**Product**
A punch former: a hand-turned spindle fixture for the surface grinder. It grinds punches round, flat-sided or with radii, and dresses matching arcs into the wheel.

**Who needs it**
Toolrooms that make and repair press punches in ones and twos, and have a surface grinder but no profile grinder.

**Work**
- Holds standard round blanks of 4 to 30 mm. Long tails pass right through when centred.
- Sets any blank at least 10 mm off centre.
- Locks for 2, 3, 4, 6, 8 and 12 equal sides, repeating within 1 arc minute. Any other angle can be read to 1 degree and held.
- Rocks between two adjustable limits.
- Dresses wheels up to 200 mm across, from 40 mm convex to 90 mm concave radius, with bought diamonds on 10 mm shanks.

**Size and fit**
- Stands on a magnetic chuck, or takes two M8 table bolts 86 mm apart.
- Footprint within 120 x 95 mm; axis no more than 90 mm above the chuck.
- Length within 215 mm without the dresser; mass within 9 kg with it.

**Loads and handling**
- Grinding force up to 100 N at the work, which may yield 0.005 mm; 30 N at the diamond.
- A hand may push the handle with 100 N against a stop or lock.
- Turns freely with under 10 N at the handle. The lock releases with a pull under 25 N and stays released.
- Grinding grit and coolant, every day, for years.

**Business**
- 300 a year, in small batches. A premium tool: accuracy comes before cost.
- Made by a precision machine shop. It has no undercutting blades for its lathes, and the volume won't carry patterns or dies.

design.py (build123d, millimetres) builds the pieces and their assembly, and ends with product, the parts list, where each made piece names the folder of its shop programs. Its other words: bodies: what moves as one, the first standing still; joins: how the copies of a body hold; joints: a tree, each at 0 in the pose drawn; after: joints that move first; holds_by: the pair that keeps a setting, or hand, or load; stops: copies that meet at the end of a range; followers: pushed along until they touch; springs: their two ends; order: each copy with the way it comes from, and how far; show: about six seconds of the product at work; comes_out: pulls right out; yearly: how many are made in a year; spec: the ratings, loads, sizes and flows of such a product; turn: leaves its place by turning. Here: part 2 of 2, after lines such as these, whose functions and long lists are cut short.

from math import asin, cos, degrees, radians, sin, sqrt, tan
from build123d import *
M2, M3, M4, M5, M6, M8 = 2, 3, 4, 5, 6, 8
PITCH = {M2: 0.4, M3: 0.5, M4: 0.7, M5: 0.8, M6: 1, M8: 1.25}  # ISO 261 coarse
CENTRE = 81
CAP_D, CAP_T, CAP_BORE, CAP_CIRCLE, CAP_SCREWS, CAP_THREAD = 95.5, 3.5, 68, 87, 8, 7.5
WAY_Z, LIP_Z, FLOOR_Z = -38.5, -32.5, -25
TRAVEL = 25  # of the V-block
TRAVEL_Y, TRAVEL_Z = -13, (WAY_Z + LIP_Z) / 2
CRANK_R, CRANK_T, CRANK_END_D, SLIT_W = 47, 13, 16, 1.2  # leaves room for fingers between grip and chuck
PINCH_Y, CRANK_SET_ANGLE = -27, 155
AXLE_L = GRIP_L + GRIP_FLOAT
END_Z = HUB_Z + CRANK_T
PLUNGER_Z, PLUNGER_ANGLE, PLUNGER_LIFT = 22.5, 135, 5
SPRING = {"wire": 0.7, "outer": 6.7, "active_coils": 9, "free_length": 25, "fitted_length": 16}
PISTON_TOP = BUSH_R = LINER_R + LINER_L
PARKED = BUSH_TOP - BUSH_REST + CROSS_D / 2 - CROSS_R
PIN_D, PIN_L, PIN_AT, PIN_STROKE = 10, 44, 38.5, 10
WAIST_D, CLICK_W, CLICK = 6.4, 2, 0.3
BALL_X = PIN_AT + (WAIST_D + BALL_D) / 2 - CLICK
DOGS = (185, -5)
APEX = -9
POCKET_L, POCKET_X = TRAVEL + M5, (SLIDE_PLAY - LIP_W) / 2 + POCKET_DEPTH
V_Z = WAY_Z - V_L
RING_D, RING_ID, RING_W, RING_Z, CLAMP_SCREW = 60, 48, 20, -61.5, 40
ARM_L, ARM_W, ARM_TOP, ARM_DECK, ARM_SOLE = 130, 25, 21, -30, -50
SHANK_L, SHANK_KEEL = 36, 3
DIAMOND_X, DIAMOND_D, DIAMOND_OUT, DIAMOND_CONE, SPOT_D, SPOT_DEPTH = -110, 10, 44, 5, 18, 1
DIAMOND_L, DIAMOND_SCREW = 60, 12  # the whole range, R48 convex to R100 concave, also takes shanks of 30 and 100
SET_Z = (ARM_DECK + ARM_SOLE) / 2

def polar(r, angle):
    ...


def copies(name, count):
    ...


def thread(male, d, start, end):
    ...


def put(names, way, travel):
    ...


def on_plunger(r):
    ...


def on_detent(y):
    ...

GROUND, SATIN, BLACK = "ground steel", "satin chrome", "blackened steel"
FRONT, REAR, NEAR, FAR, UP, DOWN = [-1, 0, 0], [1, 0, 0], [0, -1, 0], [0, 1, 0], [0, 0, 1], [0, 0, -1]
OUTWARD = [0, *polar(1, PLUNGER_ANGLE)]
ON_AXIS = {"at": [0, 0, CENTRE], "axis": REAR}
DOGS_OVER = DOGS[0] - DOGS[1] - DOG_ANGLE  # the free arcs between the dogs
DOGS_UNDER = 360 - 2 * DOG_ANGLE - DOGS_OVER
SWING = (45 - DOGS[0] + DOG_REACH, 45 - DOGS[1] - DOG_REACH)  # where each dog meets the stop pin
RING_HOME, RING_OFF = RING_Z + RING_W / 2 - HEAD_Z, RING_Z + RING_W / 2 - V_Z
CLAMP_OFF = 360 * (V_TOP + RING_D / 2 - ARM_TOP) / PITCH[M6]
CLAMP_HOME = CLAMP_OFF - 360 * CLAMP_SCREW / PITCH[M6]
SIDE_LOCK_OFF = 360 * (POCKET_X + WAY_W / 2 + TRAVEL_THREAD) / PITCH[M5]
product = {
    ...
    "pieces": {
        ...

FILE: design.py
        "Lock screw": {"bought": "ISO4762 M8x40", "finish": BLACK},
        "Disc spring": {"bought": "disc spring DIN 2093 A16, 16 x 8.2 x 0.9, free height 1.25", "material": "spring steel"},
        "Travel screw": {"bought": "ISO4026 M5x30", "finish": BLACK},
        "Clamp screw": {"bought": "fully threaded socket cap screw M6 x 40, ISO 4762 head", "material": "steel", "finish": BLACK,
                        "threads": [thread(True, M6, [0, 0, 0], [0, 0, -CLAMP_SCREW])]},
        "Diamond screw": {"bought": "ISO4026 M6x12", "finish": BLACK},
    },
    "bodies": {
        "frame": ["Base-1", "Upright-1"],
        "spindle": ["Spindle-1", "Lip ring-1", "Bearing inner ring-1", "Spacer-1", "Index ring-1", "Index dowel-1",
                    *copies("Index screw", 6), "Dial-1", *copies("Dial screw", 4), "Crank-1", "Pinch screw-1",
                    "Crank set screw-1", "Grip axle-1"],
        "travel screw": ["Travel screw-1"],
        "grip": ["Grip-1"],
        "plunger": ["Plunger-1", "Cross pin-1", "Knob-1"],
        "stop pin": ["Stop pin-1"],
        "ball": ["Detent ball-1"],
        "near dog": ["Stop dog-1", "Dog nut-1", "Dog screw-1"],
        "far dog": ["Stop dog-2", "Dog nut-2", "Dog screw-2"],
        "block": ["V-block-1", "Slide nut-1", *copies("Slide dowel", 2), "Disc spring-1", "Lock screw-1"],
        "ring": ["Ring clamp-1"],
        "clamp screw": ["Clamp screw-1"],
        "arm": ["Dresser arm-1", "Diamond screw-1"],
        "diamond": ["Diamond-1"],
    },
    "joins": [
        *[[part, "Upright-1", "press"] for part in (*copies("Foot dowel", 2), *copies("Oiler", 2), "Liner-1")],
        *[[dowel, "Slide nut-1", "press"] for dowel in copies("Slide dowel", 2)],
        ["Index dowel-1", "Spindle-1", "press"], ["Cross pin-1", "Plunger-1", "press"],
        ["Lip ring-1", "Spindle-1", "press"],  # shrunk on at 150 C
        ["Crank-1", "Dial-1", "clamp"],  # the pinch carries the torque, and the set screw keys it
        # these four are screwed in, and the glue is only thread locker
        ["Knob-1", "Plunger-1", "glue"], ["Grip axle-1", "Crank-1", "glue"],
        ["Crank set screw-1", "Crank-1", "glue"], ["Detent screw-1", "Upright-1", "glue"],
    ],
    "joints": [
        # it turns all round, but only once the cross pin is out of its slot
        {"name": "plunger", "type": "turn-slide", "on": "frame", "moves": "plunger", "at": on_plunger(PISTON_TOP),
         "axis": OUTWARD, "range": {"slide": [0, PLUNGER_LIFT], "turn": [-180, 180]}, "after": {"plunger.slide": PLUNGER_LIFT}},
        {"name": "stop pin", "type": "slide", "on": "frame", "moves": "stop pin", "at": [0, PIN_AT, CENTRE + PIN_AT],
         "axis": REAR, "range": [0, PIN_STROKE], "holds_by": ["Detent ball-1", "Stop pin-1"]},
        {"name": "detent", "type": "slide", "on": "frame", "moves": "ball", "at": on_detent(BALL_X), "axis": FAR,
         "range": [0, CLICK]},
        # the plunger holds it at 24 places, and the stop pin in a dog's notch at any other angle
        {"name": "spindle", "type": "hinge", "on": "frame", "moves": "spindle", **ON_AXIS,
         "after": {"plunger.slide": PLUNGER_LIFT, "stop pin": PIN_STROKE}, "holds_by": ["Plunger-1", "Index ring-1"]},
        {"name": "grip", "type": "hinge", "on": "spindle", "moves": "grip", "at": [END_Z, 0, CENTRE - CRANK_R], "axis": REAR},
        {"name": "near dog", "type": "hinge", "on": "spindle", "moves": "near dog", **ON_AXIS, "range": [-DOGS_OVER, DOGS_UNDER],
         "after": {"stop pin": PIN_STROKE}, "holds_by": ["Stop dog-1", "Spindle-1"]},
        {"name": "far dog", "type": "hinge", "on": "spindle", "moves": "far dog", **ON_AXIS, "range": [-DOGS_UNDER, DOGS_OVER],
         "after": {"stop pin": PIN_STROKE}, "holds_by": ["Stop dog-2", "Spindle-1"]},
        {"name": "side lock", "type": "screw", "on": "spindle", "moves": "travel screw", "at": [TRAVEL_Z, POCKET_X, CENTRE + TRAVEL_Y],
         "axis": NEAR, "pitch": PITCH[M5], "range": [0, SIDE_LOCK_OFF], "comes_out": True},
        # the disc spring keeps the unlocked block on its ledges while it is tapped along, with the work or the arm in place
        {"name": "offset", "type": "slide", "on": "spindle", "moves": "block", "at": [WAY_Z, 0, CENTRE + APEX], "axis": UP,
         "range": [-TRAVEL / 2, TRAVEL / 2], "after": {"side lock": 90}, "holds_by": ["Travel screw-1", "Slide nut-1"]},
        # for work under 10 the ring is drawn off and hooked into the lower grooves
        {"name": "ring", "type": "slide", "on": "block", "moves": "ring", "at": [RING_Z, 0, CENTRE + APEX], "axis": FRONT,
         "range": [RING_HOME, RING_OFF], "after": {"clamp": 360}, "comes_out": True, "holds_by": ["Ring clamp-1", "V-block-1"]},
        {"name": "clamp", "type": "screw", "on": "ring", "moves": "clamp screw", "at": [RING_Z, 0, CENTRE], "axis": UP,
         "pitch": PITCH[M6], "range": [CLAMP_HOME, CLAMP_OFF], "after": {"arm": SHANK_L}, "comes_out": True},
        {"name": "arm", "type": "slide", "on": "block", "moves": "arm", "at": [RING_Z, 0, CENTRE + APEX], "axis": FRONT,
         "range": [0, SHANK_L], "after": {"clamp": 360}, "comes_out": True, "holds_by": ["Clamp screw-1", "Dresser arm-1"]},
        # it can also be reversed; with the arm hanging down, the chuck ends its way after 26
        {"name": "diamond", "type": "slide", "on": "arm", "moves": "diamond", "at": [V_Z + DIAMOND_X, 0, CENTRE + APEX + SET_Z],
         "axis": UP, "range": [-DIAMOND_OUT, DIAMOND_L - DIAMOND_OUT], "after": {"plunger.slide": PLUNGER_LIFT, "spindle": -90},
         "comes_out": True, "holds_by": ["Diamond screw-1", "Diamond-1"]},
    ],
    "stops": [
        {"joint": "clamp", "at": CLAMP_HOME, "between": ["Clamp screw-1", "Ring clamp-1"]},
        {"joint": "side lock", "at": 0, "between": ["Travel screw-1", "Slide nut-1"]},
        {"joint": "ring", "at": RING_HOME, "between": ["Ring clamp-1", "Spindle-1"]},
        {"joint": "plunger.slide", "at": 0, "between": ["Plunger-1", "Index ring-1"]},
        {"joint": "plunger.slide", "at": PLUNGER_LIFT, "between": ["Plunger-1", "Guide bush-1"]},
        *[{"joint": "stop pin", "at": at, "between": ["Stop pin-1", "Detent ball-1"]} for at in (0, PIN_STROKE)],
        *[{"joint": "offset", "at": at, "between": ["Slide nut-1", "Travel screw-1"]} for at in (-TRAVEL / 2, TRAVEL / 2)],
        *[{"joint": "near dog", "at": at, "between": copies("Stop dog", 2)} for at in (-DOGS_OVER, DOGS_UNDER)],
        *[{"joint": "far dog", "at": at, "between": copies("Stop dog", 2)} for at in (-DOGS_UNDER, DOGS_OVER)],
    ],
    "springs": [{"copy": "Plunger spring-1", "from": ["plunger", on_plunger(PISTON_TOP)],
                 "to": ["frame", on_plunger(PISTON_TOP + SPRING["fitted_length"])]}],
    "followers": [{"joint": "detent", "between": ["Detent ball-1", "Stop pin-1"], "toward": -1}],
    "order": [
        {"put": ["Upright-1"]},
        put(copies("Foot dowel", 2), DOWN, 25), put(["Base-1"], DOWN, 25), put(copies("Foot screw", 2), DOWN, 35),
        put(["Liner-1"], OUTWARD, 30), put(copies("Oiler", 2), FAR, 10),
        put(["Bearing inner ring-1", "Bearing outer ring-1"], FRONT, 70), put(["Bearing cap-1"], FRONT, 60),
        put(copies("Cap screw", CAP_SCREWS), FRONT, 65), put(["Front felt-1"], FRONT, 10),
        {"group": "head", "steps": [{"put": ["Spindle-1"]}, put(["Lip ring-1"], REAR, 35), put(["Index dowel-1"], REAR, 10)]},
        put(["@head"], FRONT, 80),
        put(["Spacer-1"], REAR, 25), put(["Index ring-1"], REAR, 25), put(copies("Index screw", 6), REAR, 25),
        put(["Felt seal-1"], REAR, 10), put(["Dial-1"], REAR, 20), put(copies("Dial screw", 4), REAR, 65),
        {"group": "bush", "steps": [{"put": ["Guide bush-1"]}, put(["Stem O-ring-1", "Bush O-ring-1"], OUTWARD, 20)]},
        {"group": "index", "steps": [
            {"put": ["Plunger-1"]}, put(["Plunger spring-1"], OUTWARD, 45), put(["@bush"], OUTWARD, 40),
            put(["Cross pin-1"], REAR, 15), put(["Knob-1"], OUTWARD, 15)]},
        put(["@index"], OUTWARD, 45), put(["Bush screw-1"], FRONT, 70),
        put(["Stop pin-1"], REAR, 50), put(["Detent ball-1", "Detent screw-1"], FAR, 20),
        *[{**put([f"Dog nut-{n + 1}"], FRONT, 50), "turn": {**ON_AXIS, "angle": (90 - angle) % 360 - 180}}
          for n, angle in enumerate(DOGS)],
        *[put([f"{name}-{n + 1}"], [0, *polar(1, angle)], 25) for n, angle in enumerate(DOGS) for name in ("Stop dog", "Dog screw")],
        {"group": "slide", "steps": [{"put": ["Slide nut-1"]}, put(copies("Slide dowel", 2), FRONT, 20)]},
        put(["@slide"], UP, 90), put(["Travel screw-1"], NEAR, 45), put(["V-block-1"], FRONT, 20),
        put(["Disc spring-1"], FRONT, 20), put(["Lock screw-1"], FRONT, 60),
        put(["Crank-1"], REAR, 20), put(["Pinch screw-1"], FAR, 35), put(["Crank set screw-1"], [0, *polar(1, CRANK_SET_ANGLE)], 10),
        {"group": "handle", "steps": [{"put": ["Grip axle-1"]}, put(["Grip-1"], FRONT, 55)]}, put(["@handle"], REAR, 20),
        put(["Nameplate-1"], UP, 10), put(copies("Plate screw", 4), UP, 10),
        put(["Ring clamp-1"], FRONT, 35), put(["Dresser arm-1"], FRONT, 45), put(["Clamp screw-1"], UP, 45),
        put(["Diamond-1"], UP, 25), put(["Diamond screw-1"], FRONT, 20),
    ],
    "show": [
        {"move": {"diamond": -15}, "seconds": 0.5},
        {"move": {"plunger.slide": PLUNGER_LIFT}, "seconds": 0.3}, {"move": {"plunger.turn": 90}, "seconds": 0.3},
        {"move": {"plunger.slide": PARKED}, "seconds": 0.1},
        {"move": {"spindle": SWING[0]}, "seconds": 0.9}, {"move": {"spindle": SWING[1]}, "seconds": 1},
        {"move": {"stop pin": PIN_STROKE}, "seconds": 0.3}, {"move": {"spindle": 360}, "seconds": 2},
        {"move": {"plunger.slide": PLUNGER_LIFT}, "seconds": 0.1}, {"move": {"plunger.turn": 0, "diamond": 0}, "seconds": 0.5},
        {"move": {"plunger.slide": 0, "stop pin": 0}, "seconds": 0.3},
    ],
    # it stands by itself, but under these loads the grinder's magnetic chuck holds the base down
    "spec": {
        "size": [ARM_L - V_Z + END_Z + AXLE_L, None, None],
        "grams": 7400,
        "mates": [["Spindle-1", "M6"], ["Spindle-1", "bore 30"], ["Base-1", "holes 86"], ["Base-1", "magnetic chuck"],
                  ["V-block-1", "V 90"], ["Dresser arm-1", "bore 10 H7"]],
        "loads": [{"on": "Diamond-1", "newtons": 30, "way": DOWN}, {"on": "V-block-1", "newtons": 100, "way": DOWN},
                  {"on": "Grip-1", "newtons": 100, "way": FAR}, {"joint": "spindle", "newton_metres": 100 * CRANK_R / 1000}],
    },
}
